Hello,

We sell toys online, and our customers keep asking for a small ready-to-fly quadcopter with guards round its propellers, for children of eight and over to fly indoors. Please design one for us. We expect to sell 100,000 a year.

It must fit in 155 x 155 x 40 mm, guards included, and weigh no more than 65 g. It should hover for 0.11 hours on a charge (about six and a half minutes), taking about 11 W from a built-in 3.7 V rechargeable battery. It has to work with our 2.4 GHz handset at up to 30 m, and charge from our USB lead, which gives 5 V through a 2.0 x 0.6 mm DC plug.

Beginners hit things. The blades must not touch a flat wall, whichever side arrives first. A push of 8 N on the outer edge of a guard, up, down or inward, must break nothing. Nor may a flat fall from a 0.75 m table onto a hard floor, and it shouldn't mark the floor either. It will land on carpet, among fluff and hair.

It goes out by parcel, fully assembled, and must arrive ready to fly. Many of our returns are whole toys with one broken part, or with a spare fitted in the wrong place. So a customer should be able to change a propeller or a guard at home with small household tools, and see which propeller goes where. The pilot must be able to tell front from back in the air. It has to pass EN 71 and EN 62115.

Our maker is a toy plant with plastics and rubber moulding, metal stamping, printing, die cutting, sewing and electronics assembly. It buys motors, batteries, springs, fasteners and packaging from the usual trade suppliers.

Kind regards

**Design reasoning**

**What the clock and the knocks ask**

1. **Design to 55 g, not 65 g.** Hover power rises with mass to the power 1.5. If 55 g takes 11 W, 65 g takes 11 x (65/55)^1.5 = 14 W and misses the flight time. Each rotor then lifts 13.8 g in hover.

2. **The 8 N push sizes the structure.** It acts at a guard's rim, 83 mm from the craft's centre, so guard, bracket and arm all carry it.

**Fitting four discs into a square**

3. **Rotors in the corners.** With the same guards and gaps, a 155 mm square holds discs of about 33 mm radius in its corners, but only 27 mm at the middles of its sides. Small discs cost power. I use 29.25 mm radius on a 67 mm motor square, which leaves 8.5 mm between discs and keeps the craft under 140 mm.

4. **Direct drive.** Gears would allow larger, slower propellers, but the square stops them at about 33 mm radius, and open gears collect hair. Brushless motors need three leads each and 24 power transistors instead of four. I choose brushed coreless motors, 7 mm across and 20 mm long.
   - Hover needs an estimated 0.63 mN m at 15,700 rpm, against 0.7 rated. The longer rims called for below could make it 0.63 x 57.6/55 = 0.66, so the motor's heating is to be tested.
   - Flat out, at 21,000 rpm and 1.5 A, a motor needs 21,000/12,000 + 1.5 x 1.0 = 3.25 V, which a 3.7 V cell can give.
   - Estimated full thrust is 4 x 25 = 100 g, 1.8 times the weight.

**A propeller that stays on and goes on the right shaft**

5. **Pitch 30 mm.** At 15,700 rpm this advances 7.9 m/s, against a downwash of about 4.6 m/s, so the blades keep a working angle.

6. **Pressed on, in PP.** PP bends in a knock and tolerates the strain of a tight bore. A 0.94 ±0.03 mm bore on a 1.0 mm shaft is 0.03 to 0.09 mm tight. I estimate a hold of at least 6 N, or 6 x 0.5 = 3 mN m, against 2.5 with all four stalled. One stalled alone on a full 4.2 V can draw 4.2 A and give 3.3 mN m, so the firmware must cap its drive. Pips mark the anticlockwise propellers and their arms.

**Arms that don't twist**

7. **Two shells, closed into tubes.** The alternative is to let the circuit board be the frame. A 1 mm board with 11 mm wide arms would let the rim move some 40 mm under 8 N, and its solder joints would share every crash. Two ABS shells with 1.2 mm walls meet 20.5 mm above the floor. Their seam is lapped, and four screws from below close it. At each pod a lug of the upper shell is clamped under the guard, so the halves can't slide apart there.

8. **Each motor is held at both ends.** It presses between three crush ribs in the lower shell, down to a ledge. The upper shell's cage closes 0.2 mm above its face, so a parcel knock can't push it out. Windows above and below cool it.

**Guards that give way last**

9. **Open arcs instead of full rings.** Full rings of this radius would overlap on a 67 mm square. Each guard covers about 120 degrees. Against a wall parallel to a side, the blade tips stay 6.6 mm behind the rim's outer edge. The hooked ends clear the tips by at least 2.5 mm.

10. **Nylon, with keeled spokes.** If the middle spoke took 8 N alone, its root would see 8 x 23.5 = 188 N mm, about 40 MPa in its 3.0 x 3.4 mm section. That rules out PP, which yields near 30. A side spoke alone would reach about 70 MPa, and moist PA6 yields near 45, so it relies on the rim to share the load.

11. **A separate guard on one screw.** Moulded into a shell, one broken rim would scrap the shell. Two tongues take the side loads. A downward push at the rim's middle pulls the screw with 8 x 23.7/2.9 = 65 N, under 10 MPa on its thread in the ABS.

**Soft landings**

12. **Rubber feet, 8 mm high**, each on a keyed boss with a washer-head screw. The head sits 4.2 mm above the sole. In a 6 mm foot it would sit only 2.2 mm up, and I estimate that it would touch the floor in a fall from about 0.5 m. The work to squash a foot goes roughly as travel squared over height, so the longer one takes (4.2/2.2)^2 x 6/8 = 2.7 times as much before the head touches. A 0.75 m fall asks for 0.75/0.5 = 1.5 times.

**Power, leads and lamps**

13. **One 350 mAh pouch cell**, 32 x 20.5 x 7.5 mm, lies low in the middle on foam tape. All four motors stalled draw 4 x 3.2 = 12.8 A. The cell gives 10.5 A continuously and 21 A for 10 s, and its plug is rated at 15 A. Firmware stops jammed rotors, since a stalled motor's 3.2 to 4.2 A is over its own plug's 3 A rating, and the board would overheat in a long stall.

14. **One board above the cell** carries radio, inertial sensor, charger, switch and jack. The aerial is a quarter wave, about 30 mm of wire, curled under the dome. A plug in the jack doesn't open the switch, and a child may leave it on. So the jack's 5 V turns on a transistor that shuts off the controller's supply, and the motors can't start on the lead.

15. **Two leads run down each arm** through two combs that hold them below the seam, so the lid can't trap them. Every plug is keyed. Motors come in two hands, told apart by lead colour.

16. **Lamps look down through the arms**, blue at the front and red at the rear. The arms hide them from above, so the guards repeat their colours: two blue ones in front, two red ones behind.

**Making it, at 100,000 a year**

- Shells: ABS, two-plate injection moulds. The belly's ports run out through its lower edge, and windows form where the steels meet on a 3.2 degree lean, so neither mould needs a slide.
- Guards: PA6, injection moulded in blue and in red from the same mould, parted through the rim's middle plane, dipping along the spokes.
- Propellers: PP, injection moulded with a twisted parting, one mould for each hand. The bore is gauged, because the press fit alone drives the blades.
- Feet: pressed rubber, parted at the top face.
- Board: two-layer FR4, 1.0 mm, soldered and tested before it goes in.
- Pads and sticker: die cut, the sticker after printing.
- Bought: motors, cell, connectors, switch, jack, lamps and 14 screws of 1.4 mm.

**Assembly and service**

1. Stick pad, cell and second pad into the lower shell.
2. Set the finished board on two pins and drive two screws.
3. Press in the motors, lay their leads and push in all plugs. Nothing is soldered in the shell.
4. Close the upper shell and drive four screws from below.
5. Fit guards, the red ones at the rear, and their screws, propellers, feet and their screws, then the sticker.

A customer pulls off a propeller by hand, and then frees its guard with one screw. Reaching the cell means removing propellers, guards, the upper shell and the board, so that is a workshop job.

**Check against the brief**

- Size: met, under 140 x 140 mm and 37 mm high, against 155 x 155 x 40.
- Mass: met, 55.4 g against 65, before the longer rims called for below; the longer feet and larger sticker take 0.4 g of that. The hover time allows about 55 x ((0.118/0.11)^(2/3) - 1) = 2.6 g over 55 g, which leaves 2.2 g for the rims if the cell gives its whole rated charge.
- Hover time and power: to be tested. 3.7 V x 0.35 Ah / 11 W = 0.118 h, a thin margin over 0.11. Even at 55 g that takes 93% of the rated charge; a cell that gives less must be larger.
- Handset at 30 m: to be tested.
- USB lead: met for the plug, with a 2.0 x 0.6 jack. Charging from 5 V is to be tested, and so is the circuit that keeps the motors off meanwhile, with the switch both on and off. There is no charge lamp.
- Flat wall: clear at rest; to be tested in a crash. A ceiling meets the spinning hubs first, at 37 mm against the rims' 36.4, and the blades reach 36.9, so a slight tilt lets them touch. The rims must rise above both, within the 40 mm allowed. I estimate about 1 mm left between spoke and blade at 9 N head-on.
- 8 N on a guard: not shown. The rim's share of the load has to be worked out, and the side spokes thickened if they pass moist PA6's yield. Then it is to be tested, first at the side spokes and the bracket's sharp corners.
- 0.75 m fall: to be tested, for breakage and for marks on the floor. By the sum above the feet keep the screw heads off it, unless their taller walls fold sideways first.
- Carpet fluff: to be tested; the shaft holes are open.
- Parcel: to be tested.
- Home repair: met for the guard's fastening, with one small screwdriver. Whether the clips between longer rims, called for below, open by hand is to be tested. Pulling off a propeller is to be tested: its bore stretches by 0.06/0.94 = 6% on the shaft, and the tightest, at 0.09/0.91 = 10%, may need more than a child's pull.
- Matching propellers: to be tested. The pips are only 0.9 mm across, stand about 0.5 mm proud on the blades and 0.2 mm on the arms, and sit underneath.
- Front and back: met, from below by lamp colour and from above by guard colour. Spare guards therefore come in two colours, each matching the lamp beside it.
- EN 71 and EN 62115: missed at the open sides; the rest is to be tested. About 50 mm in the middle of each side is open between guards, and a finger or chair leg can reach a blade there. That is the price of open arcs, and too high a one: each guard's rim must run on along the craft's sides and clip to its neighbours', as loose ends that long wouldn't stand 8 N. Strength and stiffness under 8 N have to be worked out, side spokes first, and the added mass eats into the thin hover margin. The model that follows doesn't have these longer rims yet, and that holds up its release. From above and below a finger still reaches the blades, so the box must warn of it, and so must the sticker under the belly, which is 18 mm across to make room for the words. Neither box nor words are drawn yet. Whether a warning is enough stays open: a test house must confirm it, or the guards need bars above and below the blades.
- 100,000 a year: the processes suit it; the maker's capacity is to be tested at start-up.

design.py (build123d, millimetres) builds the pieces and their assembly, and ends with product, the parts list, where each made piece names the folder of its shop programs. Its other words: bodies: what moves as one, the first standing still; joins: how the copies of a body hold; joints: a tree, each at 0 in the pose drawn; holds_by: the pair that keeps a setting, or hand, or load; stops: copies that meet at the end of a range; cables: drawn only; order: each copy with the way it comes from, and how far; show: about six seconds of the product at work; yearly: how many are made in a year; spec: the ratings, loads, sizes and flows of such a product; drives: what moves each axis; balances: it walks, flies, swims or balances; tolerances: datums, sizes and fits that matter, by piece. Part 1 of 2:

FILE: design.py
"""Toy quadcopter with propeller guards. The switch end, -X, is the front."""
import functools
import math

from build123d import *


# Layout. An arm's own frame has u outward along the arm and v across it.
MOTOR_SQUARE = 67
ARM = MOTOR_SQUARE / math.sqrt(2)
ARM_ANGLES = (45, 135, 225, 315)
HEIGHT, SOLE_Z = 35, -2  # the tops of the hubs, and the soles of the feet
SEAM = 18.5
WALL = 1.2
LAP_HEIGHT, LAP_STEP, LAP_PLAY = 0.5, 0.5, 0.1
SHUT_OFF = 3.2  # the lean of every tall window's back, where the mould's halves meet
SHUT_SLOPE = math.tan(math.radians(SHUT_OFF))

# Arms. Rows: u, half width at the seam, how far the flank leans in up to the spine, and down to the keel.
ARM_ROWS = [(9.6, 9.6, 2.85, 2.6), (12, 7.9, 3.0, 2.8), (15.2, 6.7, 3.0, 3.0), (19.5, 5.7, 3.0, 2.7), (25.5, 4.8, 2.9, 2.0),
            (33, 3.9, 2.6, 1.3), (40, 3.1, 2.1, 0.95), (47, 2.3, 1.45, 0.7)]
ARM_END = 44.5
SHOULDER = (24.4, 21.7)  # where the flanks end: heights at the centre and at the arm's end
SPINE_HEIGHT, SPINE_INSET, SPINE_LEAN = 0.5, 0.15, 25  # a sharp-edged ridge on the shoulders, 1.7 wide at the pod
SPINE = tuple(z + SPINE_HEIGHT for z in SHOULDER)
KEEL = (11.8, 13.8)  # underneath
FLANK_ROUND = {1: 0.25, -1: 1.4}  # at the shoulder, where the spine covers it, and at the keel
VENT_FIRST, VENT_PITCH, VENT_V, VENT_DRIFT = 20.4, 2.1, 4.65, 0.3
VENT_WIDTH, VENT_LENGTH, VENT_SLANT, VENT_SILL = 1.05, 2.8, 68, 19.8

# Dome and the shelves at both ends
DOME_R, DOME_FOOT, DOME_TOP = 10.2, 24.2, 27.1
CAP_R, CAP_RING, CAP_TOP = 4.7, 0.8, 28.1
RIB_WIDTH, RIB_HEIGHT, RIB_ANGLES, DOME_RING = 0.7, 0.4, (60, 120, 180, 240, 300), 0.45
BODY_END = 17.4
SHELF_TOP, SHELF_CROWN, SHELF_EDGE, SHELF_START, SHELF_HALF = 21.6, 45, 1.6, 9, 10.6

# Belly. Rows: height, half length, half width at the lobes, half width at the waist
BELLY_BOTTOM, BELLY_CORNER, BELLY_EDGE = 5.5, 4.5, 1.8
BELLY_ROWS = [(BELLY_BOTTOM, 17.2, 13.9, 11.6), (SEAM, BODY_END, 14.7, 13.0)]
BELLY_END_WALL = 1  # leaves a bay 32.4 long for the cell
CHEEK_ROWS = [(11.5, 4.6, 11.2), (15.5, 5.6, 10.6), (19.5, 5.3, 9.0), (23.5, 4.4, 6.6), (27.5, 3.0, 4.0)]  # u, half width, depth
PORT_WIDTH, PORT_TOP, PORT_PITCH = 2, 11.5, 4  # three ports in each wall, open to the belly's edge so that the mould needs no slide
PORT_BACKS = [(0, 15.8), (90, 10.2), (180, 15.8), (270, 10.2)]  # the way a set faces, and where it starts in the floor

# Motor, size 0720
MOTOR_D, SHAFT_D, MOTOR_FACE = 7, 1, 28.3
MOTOR_LENGTH, SHAFT_LENGTH = 20, 5
MOTOR_BACK, SHAFT_TOP = MOTOR_FACE - MOTOR_LENGTH, MOTOR_FACE + SHAFT_LENGTH

# Pods
POD_R, POD_SHOULDER, POD_RING_R, POD_RING_TOP = 6.05, 23.9, 5.2, 24.5
CAGE_R, CAGE_TOP, CAGE_RIB, CAGE_HUB_R = 4.75, 29.5, 2.1, 2.6
CAGE_BORE, CAGE_ROOF = MOTOR_D + 0.25, MOTOR_FACE + 0.2  # clear of the can, so that the seam always shuts
COLLAR_R, COLLAR_TOP, SHAFT_HOLE = 2.1, 30, 1.8
POD_BLEND = 0.6  # where the arm runs into the ring
CUP_R, CUP_BOTTOM, BOWL_BOTTOM = 4.55, 6, 14.9
CUP_BORE, CUP_GRIP = MOTOR_D + 0.3, MOTOR_D - 0.09  # the free bore, and the circle of its crush ribs
CRUSH_R, CRUSH_TOP, CRUSH_ANGLES = 0.5, 12.8, (0, 103, -103)
WINDOW_WIDTH, WINDOW_SILL, WINDOW_R = 2.7, 10, 4.62
LOBE_U, LOBE_R = -3.7, 1.7  # the swelling over the wire channel, hidden under the arm
CHANNEL_WIDTH, LOOP_WIDTH, LEAD_START = 1.4, 1.1, (-0.7, 2.1)  # the leads leave the rear cap on each side of the foot's screw
FOOT_BOSS_D, FOOT_KEY, FOOT_KEY_REACH, FOOT_KEY_BOTTOM = 3, 1, 2.8, 4.8

# The guard's bracket on the lower shell, and the upper shell's lug, which the guard's screw clamps in it
BRACKET_R, BRACKET_HALF_ANGLE, BRACKET_LOBE_R, BRACKET_BOTTOM = 8.1, 52, 2.9, 16.1
GUSSET_WIDTH, GUSSET_FOOT, GUARD_POST_BOTTOM = 2.4, 10.4, 13.6
SLOT_R, SLOT_WIDTH, SLOT_ANGLES = 6.65, 1.1, (29, 40)
LUG_WIDTH, LUG_BOTTOM, GATE_NOTCH = 3.6, 17.5, 2.4

# Screws: 1.4 mm thread-forming
SCREW_D, SCREW_HEAD_D, SCREW_HEAD_HEIGHT = 1.4, 2.7, 1.16
PILOT, CLEAR, COUNTERBORE, BOSS_D = 1.1, 1.7, 3, 3.1
SCREW_LENGTH, SHORT_SCREW_LENGTH, TIP_ROOM, FLANGE_D, FLANGE_THICK = 6, 4, 0.55, 4, 0.3
SHELL_SCREW_U, SHELL_SCREW_SEAT, WELL_TOP, TOWER_D, BOSS_MEET = 27.5, 15.2, 16.5, 3.6, 18

# Guard, about its motor's axis
GUARD_SCREW_U, GUARD_SCREW_SEAT = 8.8, 20.4
ROOT_IN, ROOT_OUT, ROOT_HALF_ANGLE, ROOT_TOP = POD_R + 0.15, 8.1, 58, 22.1
ROOT_LOBE_R, GUARD_BOSS_R, GUARD_BOSS_TOP = 3.1, 2.3, 22.9
TONGUE_BOTTOM, TONGUE_PLAY = 16.5, 0.15
RIM_Z = 33
RIM_ROWS = [(0, 35.4, 2.7, 2.7), (12, 35.4, 2.65, 2.65), (24, 35.3, 2.45, 2.5), (35, 35.15, 2.15, 2.3), (44, 34.9, 1.8, 2.05),
            (51, 34.6, 1.5, 1.7)]  # angle, radius, width, height
HOOK_HEADING, HOOK_RUN, HOOK_BEND, HOOK_TURN, HOOK_LENGTH = 145, 2.1, 2.6, 52, 1.7
SPOKE_LINE = [(19, 21.1), (25, 21.6), (28.7, 23.2), (31.2, 25.9), (32.9, 29.2), (34, 31.6), (35.2, 32.95)]  # radius, height
SPOKE_FLARE = [(3.4, 0), (2.3, 0.15), (1.3, 0.6), (0, 1.4)]  # way back from the rim's middle, added width
SPOKE_BLEND = 0.7  # at the root
SPOKE_WIDTH, MIDDLE_SPOKE_WIDTH, SPOKE_THICK, SPOKE_ANGLE, SPOKE_FAN = 2.1, 3.0, 1.7, 38.5, -2.2
SPOKE_KEEL, KEEL_LEAN, KEEL_FADE = 1.7, 0.18, (1, 1, 0.95, 0.85, 0.65, 0.35, 0)  # added depth underneath, and its share along the bend

# Propeller. Rows: radius, half width seen from above, greatest thickness.
PROP_R, PROP_PITCH, PROP_STEEPEST, PROP_CAMBER = 29.25, 30, 30, 0.05
HUB_R, HUB_UNDERSIDE, NECK_R, HUB_BOTTOM, HUB_HOLE, BLADE_Z = 2.1, 31.3, 1.4, 30.6, 0.8, 32.8
HUB_BORE, HUB_BORE_TOLERANCE, HUB_WEB, HUB_VENT = SHAFT_D - 0.06, 0.03, 1, 0.4
BLADE_ROWS = [(1, 1.6, 1), (4.5, 2.55, 1), (8, 3.35, 1), (11.5, 3.8, 0.95), (15, 3.95, 0.95), (18.5, 3.9, 0.9), (22, 3.65, 0.85),
              (25.5, 3.15, 0.85), (27.6, 2.7, 0.8), (28.7, 2.2, 0.8), (PROP_R, 1.7, 0.75)]  # a thinner blade wouldn't fill
BLADE_SPANS = (BLADE_ROWS[:-2], BLADE_ROWS[-3:])  # the blade, and its rounded tip
AEROFOIL = [(0.03, 0.5), (0.12, 0.85), (0.33, 1), (0.6, 0.97), (0.8, 0.85)]  # share of the chord from the nose, share of the thickness
TRAILING_EDGE = 0.2
BLADE_ANGLES, SPIN = (166, 153, 59, 88), (-1, 1, -1, 1)  # by arm; 1 is anticlockwise from above
PIP_D, PIP_HEIGHT, BLADE_PIP_R, ARM_PIP_U = 0.9, 0.2, 6.5, 38.5  # pips underneath pair each anticlockwise propeller with its arm

# Foot: a rubber cone on a washer-head screw. Only its rim stands out past the cup, and the screw's head lies 4.2 above the sole.
FOOT_TOP_R = 4.8
SOLE_R, FOOT_RECESS_D, FOOT_SCREW_SEAT, FOOT_LOBE_BOTTOM = 3.2, FLANGE_D + 0.2, 3.7, 3.5
FOOT_SQUEEZE = 0.3  # under the screw's washer

# Lamps, and the way of the motor leads past them
LED_U, LED_SEAT, LED_D, LED_FLANGE_D, LED_LEG, LED_PITCH = 35, 16, 3, 3.8, 0.5, 2.54  # a T-1 lamp
LED_BACK, LEG_Z, LED_PLAY = LED_SEAT + 1, 18.9, 0.15
THIN_WIRE, CELL_WIRE, LEAD_Z = 0.55, 1.3, 17.35  # 30 and 22 AWG
COMB_PITCH, COMB_THICK, COMB_TOP, COMB_SLOT = 5.5, 1, 18.3, 2 * THIN_WIRE

# Board
BOARD_Z, BOARD_THICK, BOARD_END, BOARD_WAIST = 17.1, 1.0, 15.8, 11.8
BOARD_TOP = BOARD_Z + BOARD_THICK
BOARD_FIX_U, BOARD_PIN_D, BOARD_HOLE = 21.3, 1.5, 1.8
BOARD_FLANK, BOARD_EAR_ROOT, BOARD_EAR_END = (13.5, 5.25), (18.4, 3.95), (23.8, 3.15)  # u, half width
LEAD_NOTCH_X, LEAD_NOTCH_Y, LEAD_NOTCH_WIDTH = 12.6, -6.6, 3
LED_PAD, ANTENNA_PAD, LEAD_HOLE = (19, 2.7), (-5.3, -11.7), 0.8

# Sockets for the plugs that the motors (1.2 mm Pico-EZmate pattern) and the cell (A30) are sold with
SOCKET_BACK, SOCKET_FRONT, SOCKET_WIDTH, SOCKET_HEIGHT, SOCKET_PITCH = -2, 2.5, 4.2, 1.4, 1.2
PLUG_SIZE, PLUG_FLOOR, PLUG_TIGHT = (3.6, 3, 1.3), 0.3, 0.04
MOTOR_SOCKET_U = 14.8
CELL_SOCKET_SIZE, CELL_SOCKET_MOUTH, CELL_SOCKET_Y, CELL_PITCH, CELL_HOLE = (6.5, 6.2, 3.2), -0.8, -1.4, 2.8, 1.3
CELL_SOCKET_WALL, CELL_PLUG_NOSE, CELL_PLUG_GRIP, CELL_PLUG_Z = 0.45, 3.3, 4.5, BOARD_TOP + CELL_SOCKET_SIZE[2] / 2
CELL_PINS = [(CELL_SOCKET_MOUTH - CELL_SOCKET_SIZE[0] - 1.1, CELL_SOCKET_Y + side * CELL_PITCH / 2) for side in (1, -1)]

# Cell: a 752030 pouch with its protection circuit, at its largest
CELL_SIZE, CELL_HEAD, CELL_HEAD_THICK, CELL_LEAD_X = (32, 20.5, 7.5), 4, 4, 14.4
PAD_SIZE, PAD_CORNER, CELL_RIB, CELL_RIB_PITCH = (26, 17, 0.5), 1.5, (1, 2.3, 4), 16
CELL_Z = BELLY_BOTTOM + WALL + PAD_SIZE[2]

# Switch, jack and sticker
SWITCH_SIZE, SWITCH_TRAVEL, SWITCH_FRONT = (2.6, 6.7, 1.4), 1.5, -15.6  # the PCM12 pattern
SWITCH_PINS = [(SWITCH_FRONT + 3.05, y) for y in (-2.25, -0.75, 2.25)]
SWITCH_TABS = [(SWITCH_FRONT + x, y) for x in (0.6, 2.3) for y in (-3.65, 3.65)]
SWITCH_PEGS, SWITCH_PEG_HOLE = [(SWITCH_FRONT + 1.25, y) for y in (-1.5, 1.5)], 0.9
KNOB_WIDTH, KNOB_HEIGHT, KNOB_LENGTH = 1.4, 1.1, 3
KNOB_Z = BOARD_TOP + SWITCH_SIZE[2] / 2
JACK_LIP_D, JACK_LIP, JACK_Z = 4.4, 0.3, 18.2
JACK_D, JACK_BACK, JACK_PLAY = 4, 11.7, 0.15
JACK_LEGS, JACK_LEG_HOLE = [(13.5, y) for y in (3.45, -3.45)], 1
STICKER_D, STICKER_THICK = 18, 0.1  # room for a warning, on the flat between the ports

UP = (Align.CENTER, Align.CENTER, Align.MIN)
DOWN = (Align.CENTER, Align.CENTER, Align.MAX)
STAND = Pos(0, 0, -SOLE_Z)  # lifts the finished craft until its soles stand on the floor
ARMS = [Rot(0, 0, angle) for angle in ARM_ANGLES]
PODS = [arm * Pos(ARM, 0, 0) for arm in ARMS]
SCREWED_EARS, PINNED_EARS = ARMS[0::2], ARMS[1::2]
SOCKETS = [arm * Pos(MOTOR_SOCKET_U, 0, BOARD_TOP) for arm in ARMS]


def polar(radius, angle):
    return Vector(radius * math.cos(math.radians(angle)), radius * math.sin(math.radians(angle)))


def turned(*outline, rounds=()):
    """A solid of revolution about Z from (radius, height) corners; rounds: (corner's index, radius)."""
    with BuildPart() as part:
        with BuildSketch(Plane.XZ) as profile:
            Polygon(*outline, align=None)
            for index, radius in rounds:
                fillet(profile.vertices().sort_by_distance((*outline[index], 0))[0], radius)
        revolve(axis=Axis.Z)
    return part.part


def peg(d, root, tip, draft=0.7):
    """A boss or core pin along Z, d across at its tip."""
    return turned((0, root), (d / 2 + abs(tip - root) * math.tan(math.radians(draft)), root), (d / 2, tip), (0, tip))


def pilot_hole(mouth, bottom):
    """A screw's pilot hole with its lead-in."""
    way = math.copysign(1, bottom - mouth)
    return turned((0, mouth), (SCREW_D / 2 + 0.05, mouth), (PILOT / 2 + 0.03, mouth + 0.3 * way), (PILOT / 2 - 0.03, bottom), (0, bottom))


def pip(x, z):
    """A small raised dot under a face at that height."""
    return Pos(x, 0, 0) * turned((0, z + 0.7), (PIP_D / 2 + 0.03, z + 0.7), (PIP_D / 2, z - PIP_HEIGHT), (0, z - PIP_HEIGHT), rounds=[(2, 0.15)])


# ---------------------------------------------------------------- the X of the arms

def ridge_height(ridge, radius):
    return ridge[0] + (ridge[1] - ridge[0]) * radius / ARM_END


@functools.cache
def bay_stations():
    """The seam between two arms, in the bay on +Y: each row's point, its inward normal, and its place along the curve."""
    right = [Vector(u - v, u + v) / math.sqrt(2) for u, v, *_ in ARM_ROWS]
    points = [Vector(-p.X, p.Y) for p in right[:0:-1]] + right
    run = [sum((b - a).length for a, b in zip(points[:k], points[1:])) for k in range(len(points))]
    seam = Edge.make_spline(points, parameters=run)
    normals = [seam.tangent_at(p).cross(Vector(0, 0, 1)) for p in points]
    return points, normals, run


def bay_section(insets, z):
    """The open bay between two arms at one height, each row set in from the seam."""
    points, normals, run = bay_stations()
    moved = [p + n * inset + Vector(0, 0, z) for p, n, inset in zip(points, normals, insets[:0:-1] + insets)]
    far = Vector(0, 2 * ARM_END, z)
    return Face(Wire([Edge.make_spline(moved, parameters=run), Edge.make_line(moved[-1], far), Edge.make_line(far, moved[0])]))


def flank_inset(lean, depth, rise, wall):
    """How far a flank lies inside the seam at some rise: steep at first, then curving over to the ridge."""
    t = min(max(rise / depth, 0), 1)
    slope = lean / depth * (0.1 + 0.9 * 2.3 * t ** 1.3)
    return lean * (0.1 * t + 0.9 * t ** 2.3) + slope * (rise - t * depth) + wall * math.hypot(1, slope)


def ridge_line(ridge, lift):
    """(radius, height) along a ridge, from the arm's end to the level part under the dome."""
    flat = DOME_R - 1
    return [(r, ridge_height(ridge, max(r, flat)) + lift) for r in (ARM_END, flat, 0)]


def cross(outline, bay):
    """A turned disc, less the four bays between the arms."""
    with BuildPart() as part:
        add(turned(*outline).rotate(Axis.Z, ARM_ANGLES[0]))
        for angle in range(0, 360, 90):
            add(bay.rotate(Axis.Z, angle), mode=Mode.SUBTRACT)
    return part.part


@functools.cache
def arms_body(side, wall=0):
    """The four arms above (side 1) or below (-1) the seam; with a wall, the room inside them, which rises into the spine."""
    ridge, column = (SHOULDER, 2) if side > 0 else (KEEL, 3)
    depths = [abs(ridge_height(ridge, math.hypot(row[0], row[1] - row[column])) - SEAM) for row in ARM_ROWS]
    with BuildPart() as bay:
        loft([bay_section([flank_inset(row[column], depth, rise, wall) for row, depth in zip(ARM_ROWS, depths)], SEAM + side * rise)
              for rise in (-1.2, 0, 1.5, 3, 4.4, 5.8, 7.2)])
    base, crest = SEAM - side * bool(wall), SPINE if wall and side > 0 else ridge
    arms = cross([(0, base), (ARM_END, base), *ridge_line(crest, -side * wall)], bay.part)
    with BuildPart() as body:
        add(arms)
        if not wall:
            fillet([edge for edge in body.edges() if edge.length > ARM_END and abs(edge.center().Z - SEAM) > 2], FLANK_ROUND[side])
    return body.part


def spine():
    """The flat ridge along each arm. Its sharp edges sweep from pod to pod round the bays, and pass the dome's ring."""
    crests = [ridge_height(SPINE, math.hypot(u, half - lean)) for u, half, lean, _ in ARM_ROWS]
    slope = math.tan(math.radians(SPINE_LEAN))
    with BuildPart() as bay:
        loft([bay_section([row[2] + SPINE_INSET + slope * (z - crest) for row, crest in zip(ARM_ROWS, crests)], z)
              for z in (SPINE[1] - WALL, SPINE[0])], ruled=True)
    return cross([*ridge_line(SPINE, -2 * SPINE_HEIGHT)[::-1], *ridge_line(SPINE, 0)], bay.part)


@functools.cache
def lap(inset, height):
    """The seam's outline, set in and raised: the lower shell's lip and the upper shell's rebate, which run on round the pods"""
    bay = bay_section([inset] * len(ARM_ROWS), 0)
    with BuildPart() as part:
        with BuildSketch(Plane.XY.offset(SEAM)):
            Circle(ARM_END)
            with PolarLocations(0, 4):
                add(bay, mode=Mode.SUBTRACT)
            Rectangle(2 * (BODY_END - inset), 2 * SHELF_HALF)
            with Locations(*PODS):
                Circle(POD_R - inset)
        extrude(amount=height)
    return part.part


def lip():
    return lap(LAP_STEP + LAP_PLAY, LAP_HEIGHT)


def lug_outline(play):
    """From inside the pod's wall out round the guard's screw."""
    with BuildSketch() as outline:
        with Locations((GUARD_SCREW_U / 2, 0)):
            SlotCenterToCenter(GUARD_SCREW_U, LUG_WIDTH + 2 * play)
        Circle(POD_R - WALL - 3 * play, mode=Mode.SUBTRACT)
    return outline.sketch


def end_openings(side):
    """The switch knob's slot at the front and the jack's cradle at the back, in the upper (1) or lower (-1) shell."""
    with BuildPart() as part:
        with BuildSketch(Plane.YZ.offset(-BODY_END - 1)):
            with Locations((0, KNOB_Z)):
                Rectangle(KNOB_WIDTH + SWITCH_TRAVEL + 0.8, KNOB_HEIGHT + 0.6)
        extrude(amount=2.4)
        with BuildSketch(Plane.YZ.offset(BODY_END + 1)):
            with Locations((0, JACK_Z)):
                Circle(JACK_D / 2 + JACK_PLAY)
                if side < 0:
                    Rectangle(JACK_D + 2 * JACK_PLAY, JACK_D / 2 + 0.5, align=(Align.CENTER, Align.MIN))
        extrude(amount=-2.6)
    return part.part


# ---------------------------------------------------------------- upper shell

def dome(lift):
    """The dome's sphere, raised or lowered, down to its foot."""
    rise = DOME_TOP - DOME_FOOT
    radius = (DOME_R ** 2 + rise ** 2) / (2 * rise)
    with BuildPart() as part:
        with Locations((0, 0, DOME_TOP - radius)):
            Sphere(radius + lift)
        split(bisect_by=Plane.XY.offset(DOME_FOOT - 0.3 + min(lift, 0)))
    return part.part


def dome_cap(wall):
    foot, radius = DOME_TOP - 0.5 - wall, CAP_R - CAP_RING / 2 - wall / 2
    with BuildPart() as part:
        with BuildSketch(Plane.XZ):
            with BuildLine():
                TangentArc((0, CAP_TOP - wall), (radius, foot), tangent=(1, 0))
                Polyline((radius, foot), (radius, foot - 1), (0, foot - 1), (0, CAP_TOP - wall))
            make_face()
        revolve(axis=Axis.Z)
    return part.part


def dome_ribs():
    with BuildPart() as part:
        with BuildSketch(Plane.XY.offset(DOME_FOOT - 0.3)):
            Circle(DOME_R)
            Circle(DOME_R - DOME_RING, mode=Mode.SUBTRACT)
            Circle(CAP_R)
            for angle in RIB_ANGLES:
                Rectangle(DOME_R - DOME_RING / 2, RIB_WIDTH, rotation=angle, align=(Align.MIN, Align.CENTER))
        extrude(amount=5)
        add(dome(RIB_HEIGHT), mode=Mode.INTERSECT)
    return part.part


def shelf(wall):
    """The crowned deck that closes the bay at the back; the front has the same."""
    axis_z, top, end = SHELF_TOP - SHELF_CROWN, SHELF_TOP - wall, BODY_END - wall
    with BuildPart() as part:
        with BuildSketch(Plane.XZ) as profile:
            Polygon((SHELF_START, SEAM - 4), (end + 0.1, SEAM - 4), (end - 0.07, top), (SHELF_START, top), align=None)
            fillet(profile.vertices().group_by(Axis.Y)[-1].sort_by(Axis.X)[-1], SHELF_EDGE - wall)
        revolve(axis=Axis((0, 0, axis_z), (1, 0, 0)))
        with Locations((0, 0, SEAM - bool(wall))):
            Box(60, 2 * SHELF_HALF, 10, align=UP, mode=Mode.INTERSECT)
    return part.part


def pod_top():
    """The ring round the motor and the solid from which its cage is cut."""
    return turned((0, SEAM), (POD_R, SEAM), (POD_R - 0.1, POD_SHOULDER), (POD_RING_R, POD_SHOULDER), (POD_RING_R - 0.03, POD_RING_TOP),
                  (CAGE_R, POD_RING_TOP), (CAGE_R - 0.15, CAGE_TOP), (COLLAR_R, CAGE_TOP), (COLLAR_R - 0.05, COLLAR_TOP), (0, COLLAR_TOP),
                  rounds=[(2, 0.5), (4, 0.25), (6, 1.3), (8, 0.25)])


def cage_windows():
    with BuildPart() as part:
        with BuildSketch(Plane.XY.offset(COLLAR_TOP)) as window:
            with Locations((CAGE_RIB / 2, CAGE_RIB / 2)):
                Rectangle(6, 6, align=Align.MIN)
            Circle(CAGE_HUB_R, mode=Mode.SUBTRACT)
            fillet(window.vertices().sort_by_distance((0, 0, 0))[:2], 0.9)
        extrude(amount=POD_RING_TOP - COLLAR_TOP, taper=0.7)
    return part.part


@functools.cache
def vents():
    """Three slanted slots on each flank of one arm, sunk from above to a sill."""
    with BuildPart() as part:
        with BuildSketch(Plane.XY.offset(DOME_FOOT)):
            for side in (1, -1):
                with Locations(*[(VENT_FIRST + k * VENT_PITCH, side * (VENT_V - k * VENT_DRIFT)) for k in range(3)]):
                    SlotOverall(VENT_LENGTH, VENT_WIDTH, rotation=-side * VENT_SLANT)
        extrude(amount=VENT_SILL - DOME_FOOT, taper=1)
    return part.part


@functools.cache
def upper_skin():
    """The upper shell as one solid."""
    pod, windows, deck, slots, ridge = pod_top(), cage_windows(), shelf(0), vents(), spine()
    joins_pod = lambda p: SEAM + 0.1 < p.Z < SHOULDER[1] + 0.5 and ARM - POD_R - 0.1 < math.hypot(p.X, p.Y) < ARM - POD_R + 1
    with BuildPart() as caged:
        add(pod)
        with PolarLocations(0, 4):
            add(windows, mode=Mode.SUBTRACT)
    with BuildPart() as skin:
        add(arms_body(1))
        with Locations(*PODS):
            add(caged.part)
        fillet([edge for edge in skin.edges() if joins_pod(edge @ 0.5)], POD_BLEND)
        add(ridge)
        add(dome(0))
        add(dome_ribs())
        add(dome_cap(0))
        with PolarLocations(0, 2):
            add(deck)
        with Locations(*ARMS):
            add(slots, mode=Mode.SUBTRACT)
    return skin.part


@functools.cache
def upper_room():
    """The hollow of the upper shell, with its rebate and the motors' cages"""
    inner, bore = POD_R - WALL, CAGE_BORE / 2
    mouth = bore + SHUT_SLOPE * (CAGE_ROOF - POD_SHOULDER + 0.5)
    pod = turned((0, SEAM - 1), (inner, SEAM - 1), (inner - 0.1, POD_SHOULDER - WALL), (mouth + 0.3, POD_SHOULDER - WALL),
                 (mouth, POD_SHOULDER - 0.5), (bore, CAGE_ROOF), (SHAFT_HOLE / 2 + 0.03, CAGE_ROOF), (SHAFT_HOLE / 2, COLLAR_TOP), (0, COLLAR_TOP),
                 rounds=[(2, 0.5)])
    deck = shelf(WALL)
    with BuildPart() as room:
        add(arms_body(1, WALL))
        add(dome(-WALL))
        add(dome_cap(WALL))
        with PolarLocations(0, 2):
            add(deck)
        with Locations(*PODS):
            add(pod)
        add(lap(LAP_STEP, LAP_HEIGHT + LAP_PLAY))
        add(end_openings(1))
    return room.part


def lug():
    """Steps down from the pod's wall into the bracket. Clamped there, it makes one tube of the arm's two halves"""
    outline = lug_outline(0)
    with BuildPart() as part:
        with BuildSketch(Plane.XY.offset(LUG_BOTTOM)):
            add(outline)
            with Locations((GUARD_SCREW_U, 0)):
                Circle(CLEAR / 2, mode=Mode.SUBTRACT)
        extrude(amount=SEAM - LUG_BOTTOM)
        with BuildSketch(Plane.XY.offset(SEAM)):
            add(outline)
            Circle(POD_R - LAP_STEP / 2, mode=Mode.INTERSECT)
        extrude(amount=LAP_HEIGHT + 2 * LAP_PLAY)
    return part.part


@functools.cache
def upper_bosses():
    """In each arm: a screw boss, a rib over the lamp's legs that keeps it on its seat, and the lug. None comes down to the motor leads"""
    roof, rib_u, tab = ridge_height(SPINE, SHELL_SCREW_U) - WALL, LED_U - 1.2, lug()
    with BuildPart() as rib:
        with BuildSketch(Plane.XY.offset(LEG_Z + LED_LEG / 2 + LED_PLAY)):
            with Locations((rib_u, 0)):
                Rectangle(COMB_THICK, 8)
        extrude(amount=3, taper=-0.7)
        add(ARMS[0].inverse() * arms_body(1, WALL / 2), mode=Mode.INTERSECT)
    with BuildPart() as posts:
        with Locations((SHELL_SCREW_U, 0)):
            add(peg(BOSS_D, roof + 0.3, BOSS_MEET))
        add(rib.part)
        with Locations((ARM, 0)):
            add(tab)
    return [arm * solid for arm in ARMS for solid in posts.solids()]


def shell_pilots():
    hole = Pos(SHELL_SCREW_U, 0, 0) * pilot_hole(BOSS_MEET, SHELL_SCREW_SEAT + SCREW_LENGTH + TIP_ROOM)
    return [arm * hole for arm in ARMS]


def make_upper_shell():
    with BuildPart() as shell:
        add(upper_skin())
        add(upper_room(), mode=Mode.SUBTRACT)
        add(upper_bosses())
        add(shell_pilots(), mode=Mode.SUBTRACT)
    return shell.part


# ---------------------------------------------------------------- lower shell

def belly_section(z, inset):
    """A rounded square with hollow sides, set in from the belly's wall at that height."""
    (z0, *low), (z1, *high) = BELLY_ROWS
    end, lobe, waist = (a + (b - a) * (z - z0) / (z1 - z0) for a, b in zip(low, high))
    end += (WALL - BELLY_END_WALL) * bool(inset)
    x, y, corner = end - BELLY_CORNER, lobe - BELLY_CORNER, BELLY_CORNER - inset
    hollow = (x ** 2 + (waist - y) ** 2 - BELLY_CORNER ** 2) / (2 * (BELLY_CORNER - waist + y))
    touch = Vector(x, y) + (Vector(0, waist + hollow) - Vector(x, y)).normalized() * corner
    with BuildSketch(Plane.XY.offset(z)) as section:
        with BuildLine():
            for way in (1, -1):
                Line((way * (end - inset), -way * y), (way * (end - inset), way * y))
                RadiusArc((way * (end - inset), way * y), touch * way, -corner)
                ThreePointArc(touch * way, (0, way * (waist - inset)), (-way * touch.X, way * touch.Y))
                RadiusArc((-way * touch.X, way * touch.Y), (-way * (end - inset), way * y), -corner)
        make_face()
    return section.sketch


def belly(wall):
    with BuildPart() as part:
        loft([belly_section(BELLY_BOTTOM + wall, wall), belly_section(SEAM + bool(wall), wall)], ruled=True)
        fillet(part.faces().sort_by(Axis.Z)[0].edges(), BELLY_EDGE - wall)
    return part.part


@functools.cache
def cheek(wall):
    """The swelling that carries an arm's root into the belly's corner."""
    with BuildPart() as part:
        for u, half, depth in CHEEK_ROWS:
            with BuildSketch(Plane.YZ.offset(u - wall / 2)):
                with Locations((0, SEAM - 0.3)):
                    Ellipse(half - wall, depth - wall)
                split(bisect_by=Plane.XZ.offset(0.3 - SEAM))
        loft()
    return part.part


def bracket_slots(play):
    """For the guard's two tongues, one on each side of the screw."""
    start, end = SLOT_ANGLES
    with BuildSketch() as slots:
        for side in (1, -1):
            SlotArc(Edge.make_three_point_arc(*[polar(SLOT_R, side * angle) for angle in (start, (start + end) / 2, end)]), SLOT_WIDTH - 2 * play)
    return slots.sketch


def bracket():
    """A shelf under the guard's root. A gusset ties it and the screw's post to the cup's wall"""
    slots = bracket_slots(0)
    with BuildPart() as part:
        with BuildSketch(Plane.XY.offset(SEAM)) as shelf_top:
            Circle(BRACKET_R)
            Polygon((0, 0), polar(20, -BRACKET_HALF_ANGLE), polar(20, BRACKET_HALF_ANGLE), align=None, mode=Mode.INTERSECT)
            with Locations((GUARD_SCREW_U, 0)):
                Circle(BRACKET_LOBE_R)
            fillet([v for v in shelf_top.vertices() if abs(v.Y) > 2], 0.7)
        extrude(amount=BRACKET_BOTTOM - SEAM, taper=1)
        with BuildSketch(Plane.XY.offset(BRACKET_BOTTOM)):
            add(slots)
        extrude(amount=SEAM - BRACKET_BOTTOM, taper=1, mode=Mode.SUBTRACT)
        with Locations((GUARD_SCREW_U, 0)):
            add(peg(BOSS_D, BRACKET_BOTTOM, GUARD_POST_BOTTOM))
        with BuildSketch(Plane.XY.offset(BRACKET_BOTTOM)):
            with Locations((CUP_R - 0.5, 0)):
                Rectangle(GUARD_SCREW_U + BRACKET_LOBE_R - CUP_R, GUSSET_WIDTH, align=(Align.MIN, Align.CENTER))
        web = extrude(amount=GUSSET_FOOT - BRACKET_BOTTOM, taper=1, mode=Mode.PRIVATE)
        with BuildSketch(Plane.XZ):
            Polygon((0, GUSSET_FOOT), (CUP_R - 0.3, GUSSET_FOOT), (GUARD_SCREW_U - BOSS_D / 2, GUARD_POST_BOTTOM + 0.2), (GUARD_SCREW_U + BOSS_D / 2, GUARD_POST_BOTTOM + 0.2),
                    (GUARD_SCREW_U + BRACKET_LOBE_R - 0.6, BRACKET_BOTTOM), (0, BRACKET_BOTTOM), align=None)
        add(web & extrude(amount=GUSSET_WIDTH, both=True, mode=Mode.PRIVATE))
    return part.part


def cup():
    """A motor's cup, with the bulge of its wire channel, the guard's bracket and the foot's keyed boss."""
    with BuildPart() as part:
        add(turned((0, CUP_BOTTOM), (CUP_R, CUP_BOTTOM), (CUP_R + 0.12, BOWL_BOTTOM), (POD_R - 0.15, BOWL_BOTTOM), (POD_R, SEAM), (0, SEAM),
                   rounds=[(3, 0.9)]))
        with Locations((LOBE_U, 0)):
            add(peg(2 * LOBE_R, SEAM, CUP_BOTTOM, draft=1))
        add(bracket())
        add(peg(FOOT_BOSS_D, CUP_BOTTOM, FOOT_SCREW_SEAT))
        with BuildSketch(Plane.XY.offset(CUP_BOTTOM)):
            Rectangle(FOOT_KEY_REACH, FOOT_KEY, align=(Align.MIN, Align.CENTER))
        extrude(amount=FOOT_KEY_BOTTOM - CUP_BOTTOM, taper=1)
        add(pilot_hole(FOOT_SCREW_SEAT, MOTOR_BACK), mode=Mode.SUBTRACT)
    return part.part


def cup_room():
    """A cup's hollow: the motor's seat on its ledge between three crush ribs, four windows, the wire channel with a slot for each lead's loop,
    and the lug's pocket, notched for the upper shell's gate"""
    bore, floor, pocket = CUP_BORE / 2, BOWL_BOTTOM + WALL, lug_outline(TONGUE_PLAY)
    inner = WINDOW_R + SHUT_SLOPE * (BOWL_BOTTOM - WINDOW_SILL)
    backs = turned((0, WINDOW_SILL), (WINDOW_R, WINDOW_SILL), (inner, BOWL_BOTTOM), (inner + 0.04, SEAM), (0, SEAM))
    with BuildPart() as windows:
        with BuildSketch(Plane.XY.offset(floor + 0.3)):
            for angle in (45, 135):
                Rectangle(12, WINDOW_WIDTH, rotation=angle)
        extrude(amount=WINDOW_SILL - floor - 0.3, taper=0.8)
        add(backs, mode=Mode.INTERSECT)
    with BuildPart() as part:
        add(turned((0, MOTOR_BACK), (bore, MOTOR_BACK), (bore + 0.1, floor - 0.5), (bore + 0.35, floor),
                   (inner + 0.03, floor), (inner + 0.07, SEAM + 1), (0, SEAM + 1)))
        add(windows.part)
        with BuildSketch(Plane.XY.offset(CUP_BOTTOM)):
            with Locations((LOBE_U + CHANNEL_WIDTH / 2, 0)):
                SlotCenterToCenter(CHANNEL_WIDTH, CHANNEL_WIDTH)
        extrude(amount=SEAM + 0.5 - CUP_BOTTOM, taper=-0.8)
        for side in (1, -1):
            with BuildSketch(Plane.XY.offset(MOTOR_BACK)):
                SlotArc(Edge.make_line((LEAD_START[0], side * LEAD_START[1]), (LOBE_U + 0.2, side * THIN_WIRE / 2)), LOOP_WIDTH)
            extrude(amount=CUP_BOTTOM - MOTOR_BACK, taper=0.8)
        with BuildSketch(Plane.XY.offset(SEAM + 1)):
            with Locations(Pos(GUARD_SCREW_U, 0) * Rot(0, 0, -ARM_ANGLES[0])):
                Rectangle(BRACKET_LOBE_R + 0.5, GATE_NOTCH, align=(Align.MIN, Align.CENTER))
        extrude(amount=LUG_BOTTOM - SEAM - 1, taper=SHUT_OFF)
        with BuildSketch(Plane.XY.offset(SEAM + 1)):
            add(pocket)
        extrude(amount=LUG_BOTTOM - SEAM - 1, taper=1)
        with Locations((GUARD_SCREW_U, 0)):
            add(pilot_hole(LUG_BOTTOM, GUARD_POST_BOTTOM))
        with Locations(*[polar(CUP_GRIP / 2 + CRUSH_R, angle) for angle in CRUSH_ANGLES]):
            add(turned((0, MOTOR_BACK), (CRUSH_R, MOTOR_BACK), (CRUSH_R, CRUSH_TOP), (0, CRUSH_TOP), rounds=[(2, 0.4)]), mode=Mode.SUBTRACT)
    return part.part


@functools.cache
def ports():
    """Three openings in each wall of the belly, sunk from below."""
    reach = 4
    with BuildPart() as part:
        with BuildSketch(Plane.XY.offset(BELLY_BOTTOM)):
            for angle, back in PORT_BACKS:
                with Locations(Rot(0, 0, angle) * Pos(back + reach / 2, 0)), GridLocations(0, PORT_PITCH, 1, 3):
                    RectangleRounded(reach, PORT_WIDTH, 0.5)
        extrude(amount=PORT_TOP - BELLY_BOTTOM, taper=SHUT_OFF)
    return part.part


@functools.cache
def lower_skin():
    """The lower shell as one solid, with the lip that enters the upper one."""
    swelling, pod, mark = cheek(0), cup(), pip(ARM_PIP_U, ridge_height(KEEL, ARM_PIP_U))
    with BuildPart() as skin:
        add(arms_body(-1))
        add(belly(0))
        with Locations(*ARMS):
            add(swelling)
        with Locations(*PODS):
            add(pod)
        with Locations(*[arm for arm, way in zip(ARMS, SPIN) if way > 0]):
            add(mark)
        add(lip())
        add(ports(), mode=Mode.SUBTRACT)
    return skin.part


@functools.cache
def lower_room():
    """The hollow of the lower shell"""
    swelling, pod = cheek(WALL), cup_room()
    with BuildPart() as room:
        add(arms_body(-1, WALL))
        add(belly(WALL))
        with Locations(*ARMS):
            add(swelling)
        with Locations(*PODS):
            add(pod)
        add(end_openings(-1))
        add(ports(), mode=Mode.SUBTRACT)
    return room.part


@functools.cache
def lower_fittings():
    """What stands in the lower shell: screw towers, lamp seats, combs for the motor leads, the board's posts and the ribs round the cell"""
    floor, ear, bay = BELLY_BOTTOM + WALL - 0.3, Pos(BOARD_FIX_U, 0, 0), belly(WALL / 2)
    posts = [ear * peg(d, floor, BOARD_Z) & cheek(WALL / 2) for d in (BOSS_D, BOARD_HOLE + 0.9)]
    with BuildPart() as arm:
        with Locations((LED_U, 0, LED_SEAT)):
            Box(COMB_PITCH, 10, LED_SEAT - KEEL[0], align=DOWN)
        with BuildSketch(Plane.XY.offset(COMB_TOP)):
            with Locations((LED_U, 0)), GridLocations(COMB_PITCH, 0, 2, 1):
                Rectangle(COMB_THICK, 10)
        extrude(amount=KEEL[0] - COMB_TOP, taper=-0.7)
        with BuildSketch(Plane.YZ.offset(LED_U)):
            slot_floor = LEAD_Z - THIN_WIRE / 2 - 0.05
            Polygon((COMB_SLOT / 2, slot_floor), (COMB_SLOT / 2, COMB_TOP - 0.3), (COMB_SLOT / 2 + 0.3, COMB_TOP), (-COMB_SLOT / 2 - 0.3, COMB_TOP),
                    (-COMB_SLOT / 2, COMB_TOP - 0.3), (-COMB_SLOT / 2, slot_floor), align=None)
        extrude(amount=COMB_PITCH, both=True, mode=Mode.SUBTRACT)
        with Locations((SHELL_SCREW_U, 0)):
            add(peg(COUNTERBORE + 3.6, KEEL[0], WELL_TOP))
            add(turned((0, WELL_TOP), (TOWER_D / 2 + 0.03, WELL_TOP), (TOWER_D / 2, BOSS_MEET), (0, BOSS_MEET)))
        add(ARMS[0].inverse() * arms_body(-1, WALL / 2), mode=Mode.INTERSECT)
    with BuildPart() as screwed:
        add(posts[0])
        add(ear * pilot_hole(BOARD_Z, BOARD_TOP - SHORT_SCREW_LENGTH - TIP_ROOM), mode=Mode.SUBTRACT)
    with BuildPart() as pinned:
        add(posts[1])
        add(ear * turned((0, BOARD_Z), (BOARD_PIN_D / 2, BOARD_Z), (BOARD_PIN_D / 2 - 0.01, BOARD_TOP + 0.2),
                         (BOARD_PIN_D / 2 - 0.3, BOARD_TOP + 0.6), (0, BOARD_TOP + 0.6)))
    with BuildPart() as ribs:
        with BuildSketch(Plane.XY.offset(floor)):
            with GridLocations(CELL_RIB_PITCH, CELL_SIZE[1] + 0.4 + CELL_RIB[1], 2, 2):
                Rectangle(*CELL_RIB[:2])
        extrude(amount=CELL_RIB[2], taper=0.7)
        add(bay, mode=Mode.INTERSECT)
    return [*(place * solid for place in ARMS for solid in arm.solids()), *(place * screwed.part for place in SCREWED_EARS),
            *(place * pinned.part for place in PINNED_EARS), *ribs.solids()]


@functools.cache
def arm_holes():
    """Under each arm: the screw's well, and the hole that the lamp looks through."""
    with BuildPart() as part:
        with Locations((SHELL_SCREW_U, 0)):
            add(peg(COUNTERBORE, KEEL[0], SHELL_SCREW_SEAT))
            add(peg(CLEAR, SHELL_SCREW_SEAT, BOSS_MEET))
        with Locations((LED_U, 0)):
            add(turned((0, KEEL[0]), (LED_D / 2 + 0.18, KEEL[0]), (LED_D / 2 + 0.12, LED_SEAT), (0, LED_SEAT)))
    return [place * solid for place in ARMS for solid in part.solids()]


def make_lower_shell():
    with BuildPart() as shell:
        add(lower_skin())
        add(lower_room(), mode=Mode.SUBTRACT)
        add(lower_fittings())
        add(arm_holes(), mode=Mode.SUBTRACT)
    return shell.part


# ---------------------------------------------------------------- guard

def spoke_section(plane, width, keel):
    """Flat on top, and narrowing to a keel underneath."""
    top, knee, bottom = SPOKE_THICK / 2, -SPOKE_THICK / 4, -SPOKE_THICK / 2 - keel
    side = [(width / 2, top), (width / 2, knee), (width / 2 - KEEL_LEAN * (knee - bottom), bottom)]
    with BuildSketch(plane) as section:
        Polygon(*side[::-1], *[(-x, y) for x, y in side], align=None)
        levels = section.vertices().group_by(Axis.Y)
        fillet(levels[0] + levels[-1], 0.3)
    return section.sketch


def spoke(angle, width, root):
    """A bar that runs level from the root and sweeps up into the rim, deepest along its level part."""
    way, across = polar(1, angle), polar(1, angle + 90)
    along = lambda r: math.sqrt(r ** 2 - (SPOKE_FAN * way.Y) ** 2) - SPOKE_FAN * way.X
    on_line = lambda r, z: Vector(SPOKE_FAN, 0, z) + way * along(r)
    points = [on_line(r, z) for r, z in [(root + 2 * SPOKE_BLEND, SPOKE_LINE[0][1]), *SPOKE_LINE]]
    curve = Edge.make_spline(points[1:], tangents=(way, (way + Vector(0, 0, 0.35)).normalized()))
    station = lambda t: Plane(curve @ t, x_dir=across, z_dir=curve % t)
    flare = [(1 - back / curve.length, wider) for back, wider in SPOKE_FLARE]
    step = flare[0][0] / (len(KEEL_FADE) - 1)
    level = [spoke_section(Plane(points[0] + (points[1] - points[0]) * k / 3, x_dir=across, z_dir=way), width, SPOKE_KEEL) for k in range(3)]
    bend = [spoke_section(station(k * step), width, SPOKE_KEEL * share) for k, share in enumerate(KEEL_FADE)]
    end = [spoke_section(station(t), width + wider, 0) for t, wider in flare]
    sides = [side for side in (1, -1) if side * angle <= 0]  # a side spoke blends on its inner side only
    foot = [spoke_section(Plane(on_line(root + SPOKE_BLEND * out, points[0].Z) + across * sum(sides) * SPOKE_BLEND * wider / 2, x_dir=across, z_dir=way),
                          width + len(sides) * SPOKE_BLEND * wider, SPOKE_KEEL) for out, wider in ((-0.7, 1), (0.1, 0.4), (1, 0.1), (2, 0))]
    with BuildPart() as part:
        loft(foot)
        loft(level + bend)
        loft(end)
    return part.part


def rim():
    """The arc that fends off walls, thinning toward its hooked ends."""
    def section(at, heading, width, height):
        with BuildSketch(Plane(at + Vector(0, 0, RIM_Z), x_dir=polar(1, heading - 90), z_dir=polar(1, heading))) as oval:
            RectangleRounded(width, height, 0.42 * min(width, height))
        return oval.sketch

    half = [(polar(r, a), a + 90, w, h) for a, r, w, h in RIM_ROWS]
    start, _, width, height = half.pop()
    half.append((start, HOOK_HEADING, width, height))
    arc = [section(Vector(p.X, -p.Y), 180 - heading, w, h) for p, heading, w, h in half[:0:-1]] + [section(*row) for row in half]
    with BuildLine(Plane.XY.offset(RIM_Z)) as path:
        run = PolarLine(start, HOOK_RUN, HOOK_HEADING)
        bend = JernArc(run @ 1, run % 1, HOOK_BEND, HOOK_TURN)
        PolarLine(bend @ 1, HOOK_LENGTH, direction=bend % 1)
    with BuildPart() as hook:
        sweep(arc[-1].face(), path=path.wire())
        fillet(hook.faces().sort_by(Axis.X)[0].edges(), 0.55)
    with BuildPart() as part:
        loft(arc)
        add(hook.part)
        add(hook.part.mirror(Plane.XZ))
    return part.part


def guard_screw_hole():
    with BuildPart() as hole:
        with Locations((GUARD_SCREW_U, 0)):
            add(peg(COUNTERBORE, GUARD_BOSS_TOP, GUARD_SCREW_SEAT))
            add(peg(CLEAR, GUARD_SCREW_SEAT, SEAM))
    return hole.part


def make_guard():
    tongues = bracket_slots(TONGUE_PLAY)
    with BuildPart() as guard:
        with BuildSketch(Plane.XY.offset(SEAM)) as root:
            Circle(ROOT_OUT)
            Polygon((0, 0), polar(20, -ROOT_HALF_ANGLE), polar(20, ROOT_HALF_ANGLE), align=None, mode=Mode.INTERSECT)
            with Locations((GUARD_SCREW_U, 0)):
                Circle(ROOT_LOBE_R)
            fillet([v for v in root.vertices() if 2 < abs(v.Y) < 4], 1)
            Circle(ROOT_IN, mode=Mode.SUBTRACT)
            fillet(root.vertices().sort_by(Axis.X)[:4], 0.3)
        extrude(amount=ROOT_TOP - SEAM)
        with Locations((GUARD_SCREW_U, 0)):
            add(turned((0, ROOT_TOP), (GUARD_BOSS_R + 0.05, ROOT_TOP), (GUARD_BOSS_R, GUARD_BOSS_TOP), (0, GUARD_BOSS_TOP), rounds=[(2, 0.3)]))
        with BuildSketch(Plane.XY.offset(SEAM)):
            add(tongues)
        extrude(amount=TONGUE_BOTTOM - SEAM)
        add(spoke(0, MIDDLE_SPOKE_WIDTH, GUARD_SCREW_U + ROOT_LOBE_R - 0.5))
        add([spoke(side * SPOKE_ANGLE, SPOKE_WIDTH, ROOT_OUT - 0.1) for side in (1, -1)])
        add(rim())
        add(guard_screw_hole(), mode=Mode.SUBTRACT)
    return guard.part


# ---------------------------------------------------------------- propellers

def camber_point(radius, half, share):
    """On the cambered chord at one radius, a share of the way from nose to tail, for an anticlockwise blade along +X."""
    rise = half * min(PROP_PITCH / (2 * math.pi * radius), math.tan(math.radians(PROP_STEEPEST)))
    t = 1 - 2 * share
    return Vector(radius, half * t, BLADE_Z + rise * t + 2 * half * PROP_CAMBER * (1 - t * t))


def blade_section(radius, half, thick):
    """An aerofoil with a round nose and a thin tail."""
    stations = [(share, thick * part) for share, part in AEROFOIL] + [(1, TRAILING_EDGE)]
    back, face = ([camber_point(radius, half, share) + Vector(0, 0, side * height / 2) for share, height in stations] for side in (1, -1))
    run = [math.sqrt(share) for share, _ in stations]
    skin = Edge.make_spline([*back[::-1], camber_point(radius, half, 0), *face], parameters=[*(1 - s for s in run[::-1]), 1, *(1 + s for s in run)])
    return Face(Wire([skin, Edge.make_line(face[-1], back[-1])]))


def hub_bore():
    """For the 1 mm motor shaft: a lead-in, a press fit, and a web that stops on the shaft's end."""
    r = HUB_BORE / 2
    return turned((0, HUB_BOTTOM), (r + 0.2, HUB_BOTTOM), (r, HUB_BOTTOM + 0.25), (r, SHAFT_TOP), (0, SHAFT_TOP))

def hub_hole():
    """The hole in the hub's top, and the vent through the web."""
    web_top = SHAFT_TOP + HUB_WEB
    return turned((0, SHAFT_TOP), (HUB_VENT / 2, SHAFT_TOP), (HUB_VENT / 2 + 0.02, web_top), (HUB_HOLE / 2 - 0.02, web_top), (HUB_HOLE / 2, HEIGHT), (0, HEIGHT))


@functools.cache
def propeller_body():
    """Hub and blades, to turn anticlockwise."""
    with BuildPart() as blade:
        for rows in BLADE_SPANS:
            loft([blade_section(*row) for row in rows])
    with BuildPart() as body:
        add(turned((0, HUB_BOTTOM), (NECK_R - 0.02, HUB_BOTTOM), (NECK_R, HUB_UNDERSIDE), (HUB_R, HUB_UNDERSIDE), (HUB_R, HEIGHT - 0.8), (HUB_R - 0.03, HEIGHT), (0, HEIGHT),
                   rounds=[(5, 0.35)]))
        with PolarLocations(0, 2):
            add(blade.part)
        add(hub_bore(), mode=Mode.SUBTRACT)
        add(hub_hole(), mode=Mode.SUBTRACT)
    return body.part


def make_anticlockwise_propeller():
    mark = pip(BLADE_PIP_R, BLADE_Z - 0.5)
    with BuildPart() as propeller:
        add(propeller_body())
        with PolarLocations(0, 2):
            add(mark)
    return propeller.part


def make_clockwise_propeller():
    with BuildPart() as propeller:
        add(mirror(propeller_body(), Plane.XZ, mode=Mode.PRIVATE))
    return propeller.part


# ---------------------------------------------------------------- foot, pad and sticker

def foot_hollow():
    """The hole for the cup's keyed boss, on whose end the screw seats"""
    with BuildPart() as part:
        add(peg(FOOT_BOSS_D + 0.05, CUP_BOTTOM, FOOT_SCREW_SEAT - FOOT_SQUEEZE))
        with BuildSketch(Plane.XY.offset(FOOT_KEY_BOTTOM - 0.1)):
            Rectangle(FOOT_KEY_REACH + 0.1, FOOT_KEY + 0.1, align=(Align.MIN, Align.CENTER))
        extrude(amount=CUP_BOTTOM - FOOT_KEY_BOTTOM + 0.1)
    return part.part


def foot_body():
    """The cone, with a small lobe that closes the cup's wire channel."""
    with BuildPart() as part:
        add(turned((0, SOLE_Z), (SOLE_R, SOLE_Z), (FOOT_TOP_R, CUP_BOTTOM), (0, CUP_BOTTOM), rounds=[(1, 0.5)]))
        with Locations((LOBE_U, 0)):
            add(turned((0, FOOT_LOBE_BOTTOM), (0.3, FOOT_LOBE_BOTTOM), (LOBE_R, CUP_BOTTOM), (0, CUP_BOTTOM)))
        add(peg(FOOT_RECESS_D, SOLE_Z, FOOT_SCREW_SEAT - FOOT_SQUEEZE, draft=1), mode=Mode.SUBTRACT)
    return part.part


def make_foot():
    with BuildPart() as foot:
        add(foot_body())
        add(foot_hollow(), mode=Mode.SUBTRACT)
    return foot.part


def make_cell_pad():
    with BuildPart() as pad:
        with BuildSketch():
            RectangleRounded(*PAD_SIZE[:2], PAD_CORNER)
        extrude(amount=PAD_SIZE[2])
    return pad.part


def make_sticker():
    with BuildPart() as sticker:
        Cylinder(STICKER_D / 2, STICKER_THICK, align=UP)
    return sticker.part


# ---------------------------------------------------------------- board

def on_arm(arm, u, v):
    point = (arm * Pos(u, v, 0)).position
    return point.X, point.Y


def board_outline():
    """A waisted plate with an ear in each arm's root, 0.3 or more clear of the shell, and notched for the jack and the cell's leads"""
    (u0, v0), (u1, v1) = BOARD_EAR_ROOT, BOARD_EAR_END
    quarter = [(BOARD_END, u0 * math.sqrt(2) - BOARD_END), on_arm(ARMS[0], u1, -v1), on_arm(ARMS[0], u1, v1), on_arm(ARMS[0], u0, v0),
               on_arm(ARMS[0], *BOARD_FLANK), (2.2, BOARD_WAIST)]
    half = quarter + [(-x, y) for x, y in quarter[::-1]]
    with BuildSketch() as outline:
        Polygon(*half, *[(-x, -y) for x, y in half], align=None)
        fillet(outline.vertices(), 1.5)
        with Locations((BOARD_END, 0)):
            RectangleRounded(2 * (BOARD_END - JACK_BACK + 0.3), JACK_D + 0.4, 0.5, mode=Mode.SUBTRACT)
            with Locations((0, LEAD_NOTCH_Y)):
                RectangleRounded(2 * (BOARD_END - LEAD_NOTCH_X), LEAD_NOTCH_WIDTH, 1, mode=Mode.SUBTRACT)
    return outline.sketch


def make_board():
    with BuildPart() as board:
        extrude(board_outline(), BOARD_THICK)
        with Locations(*[on_arm(arm, BOARD_FIX_U, 0) for arm in ARMS]):
            Hole(BOARD_HOLE / 2)
        with Locations(*[on_arm(arm, LED_PAD[0], side * LED_PAD[1]) for arm in ARMS for side in (1, -1)], ANTENNA_PAD):
            Hole(LEAD_HOLE / 2)
        with Locations(*CELL_PINS):
            Hole(CELL_HOLE / 2)
        with Locations(*JACK_LEGS):
            Hole(JACK_LEG_HOLE / 2)
        with Locations(*SWITCH_PEGS):
            Hole(SWITCH_PEG_HOLE / 2)
    return board.part


# ---------------------------------------------------------------- bought parts

def make_motor_case():
    """Can, central tube with its magnet and two bronze bushes, and rear cap; the face is at z = 0."""
    r, bush, back = MOTOR_D / 2, SHAFT_D / 2 + 0.02, -MOTOR_LENGTH
    with BuildPart() as case:
        add(turned((0, back), (r, back), (r, 0), (0, 0), rounds=[(1, 0.2), (2, 0.45)]))
        add(turned((0, back + 1.2), (r - 0.45, back + 1.2), (r - 0.45, -0.5), (1.1, -0.5), (1.1, -2.2), (2.35, -2.2), (2.35, back + 4.6), (bush, back + 4.6),
                   (bush, back + 6.2), (0.8, back + 6.2), (0.8, -1.6), (bush, -1.6), (bush, 0), (0, 0)), mode=Mode.SUBTRACT)
    return case.part


def make_motor_rotor():
    """Shaft, commutator and cup winding."""
    r, back = SHAFT_D / 2, -MOTOR_LENGTH
    with BuildPart() as rotor:
        add(turned((0, back + 1.25), (r, back + 1.25), (r, back + 1.7), (0.9, back + 1.7), (0.9, back + 3.4), (2.9, back + 3.4), (2.9, -1.2), (2.5, -1.2),
                   (2.5, back + 4.3), (r, back + 4.3), (r, SHAFT_LENGTH - 0.2), (r - 0.15, SHAFT_LENGTH), (0, SHAFT_LENGTH)))
    return rotor.part


def make_screw(length, flange=0):
    """A cross-recessed pan-head screw for plastics; with a flange, its washer-head kind."""
    r, head, top = SCREW_D / 2, SCREW_HEAD_D / 2, SCREW_HEAD_HEIGHT + flange
    with BuildPart() as screw:
        add(turned((0, -length), (0.15, -length), (r, 0.8 * SCREW_D - length), (r, 0), (head, 0), (head, top), (0, top), rounds=[(5, 0.5)]))
        if flange:
            Cylinder(FLANGE_D / 2, flange, align=UP)
        for plane in (Plane.XZ, Plane.YZ):
            with BuildSketch(plane):
                Polygon((-0.25, top - 0.8), (0.25, top - 0.8), (0.8, top), (-0.8, top), align=None)
            extrude(amount=0.18, both=True, mode=Mode.SUBTRACT)
    return screw.part


def make_led():
    """A T-1 (3 mm) lamp that looks down, its long legs formed round the screw boss and down into the board. The flat marks the cathode."""
    r, back = LED_D / 2, LED_BACK
    with BuildPart() as led:
        with Locations((LED_U, 0)):
            add(turned((0, LED_SEAT - 4.1), (r, LED_SEAT - 4.1), (r, LED_SEAT), (LED_FLANGE_D / 2, LED_SEAT), (LED_FLANGE_D / 2, back), (0, back), rounds=[(1, r - 0.05)]))
        split(bisect_by=Plane.XZ.offset(r + 0.1), keep=Keep.BOTTOM)
        for side in (1, -1):
            start, end = (LED_U, side * LED_PITCH / 2), (LED_PAD[0], side * LED_PAD[1])
            with BuildLine() as leg:
                FilletPolyline((*start, back - 0.3), (*start, LEG_Z), (SHELL_SCREW_U + 1.5, side * 2.6, LEG_Z), (*end, LEG_Z), (*end, BOARD_Z - 0.4), radius=0.6)
            with BuildSketch(Plane.XY.offset(back - 0.3)):
                with Locations(start):
                    Circle(LED_LEG / 2)
            sweep(path=leg.wire())
    return led.part


def make_lead_plug(tight=PLUG_TIGHT):
    """Pressed down into its socket; a rib on one side keys it, and the leads leave toward +X."""
    length, width, height = PLUG_SIZE
    with BuildPart() as plug:
        with Locations((SOCKET_FRONT - 0.4, 0, PLUG_FLOOR)):
            Box(length, width + tight, height, align=(Align.MAX, Align.CENTER, Align.MIN))
            Box(0.4, 2 * SOCKET_PITCH - 0.2, height, align=(Align.MIN, Align.CENTER, Align.MIN))
        with Locations((0, width / 2, PLUG_FLOOR)):
            Box(0.8, 0.5, height, align=UP)
    return plug.part


def make_lead_socket():
    with BuildPart() as socket:
        with Locations((SOCKET_BACK, 0)):
            Box(SOCKET_FRONT - SOCKET_BACK, SOCKET_WIDTH, SOCKET_HEIGHT, align=(Align.MIN, Align.CENTER, Align.MIN))
            with GridLocations(0, SOCKET_PITCH, 1, 2):
                Box(0.4, 0.35, 0.15, align=UP)
        add(make_lead_plug(tight=0), mode=Mode.SUBTRACT)
    return socket.part


def cell_connector(wall, start, length):
    """The A30's outline, keyed by two cut corners and set in by a wall, from start along X."""
    _, width, height = CELL_SOCKET_SIZE
    with BuildPart() as part:
        with BuildSketch(Plane.YZ.offset(start)) as outline:
            with Locations((CELL_SOCKET_Y, CELL_PLUG_Z)):
                Rectangle(width - 2 * wall, height - 2 * wall)
            chamfer(outline.vertices().group_by(Axis.Y)[-1], 0.9 - wall / 2)
        extrude(amount=length)
    return part.part
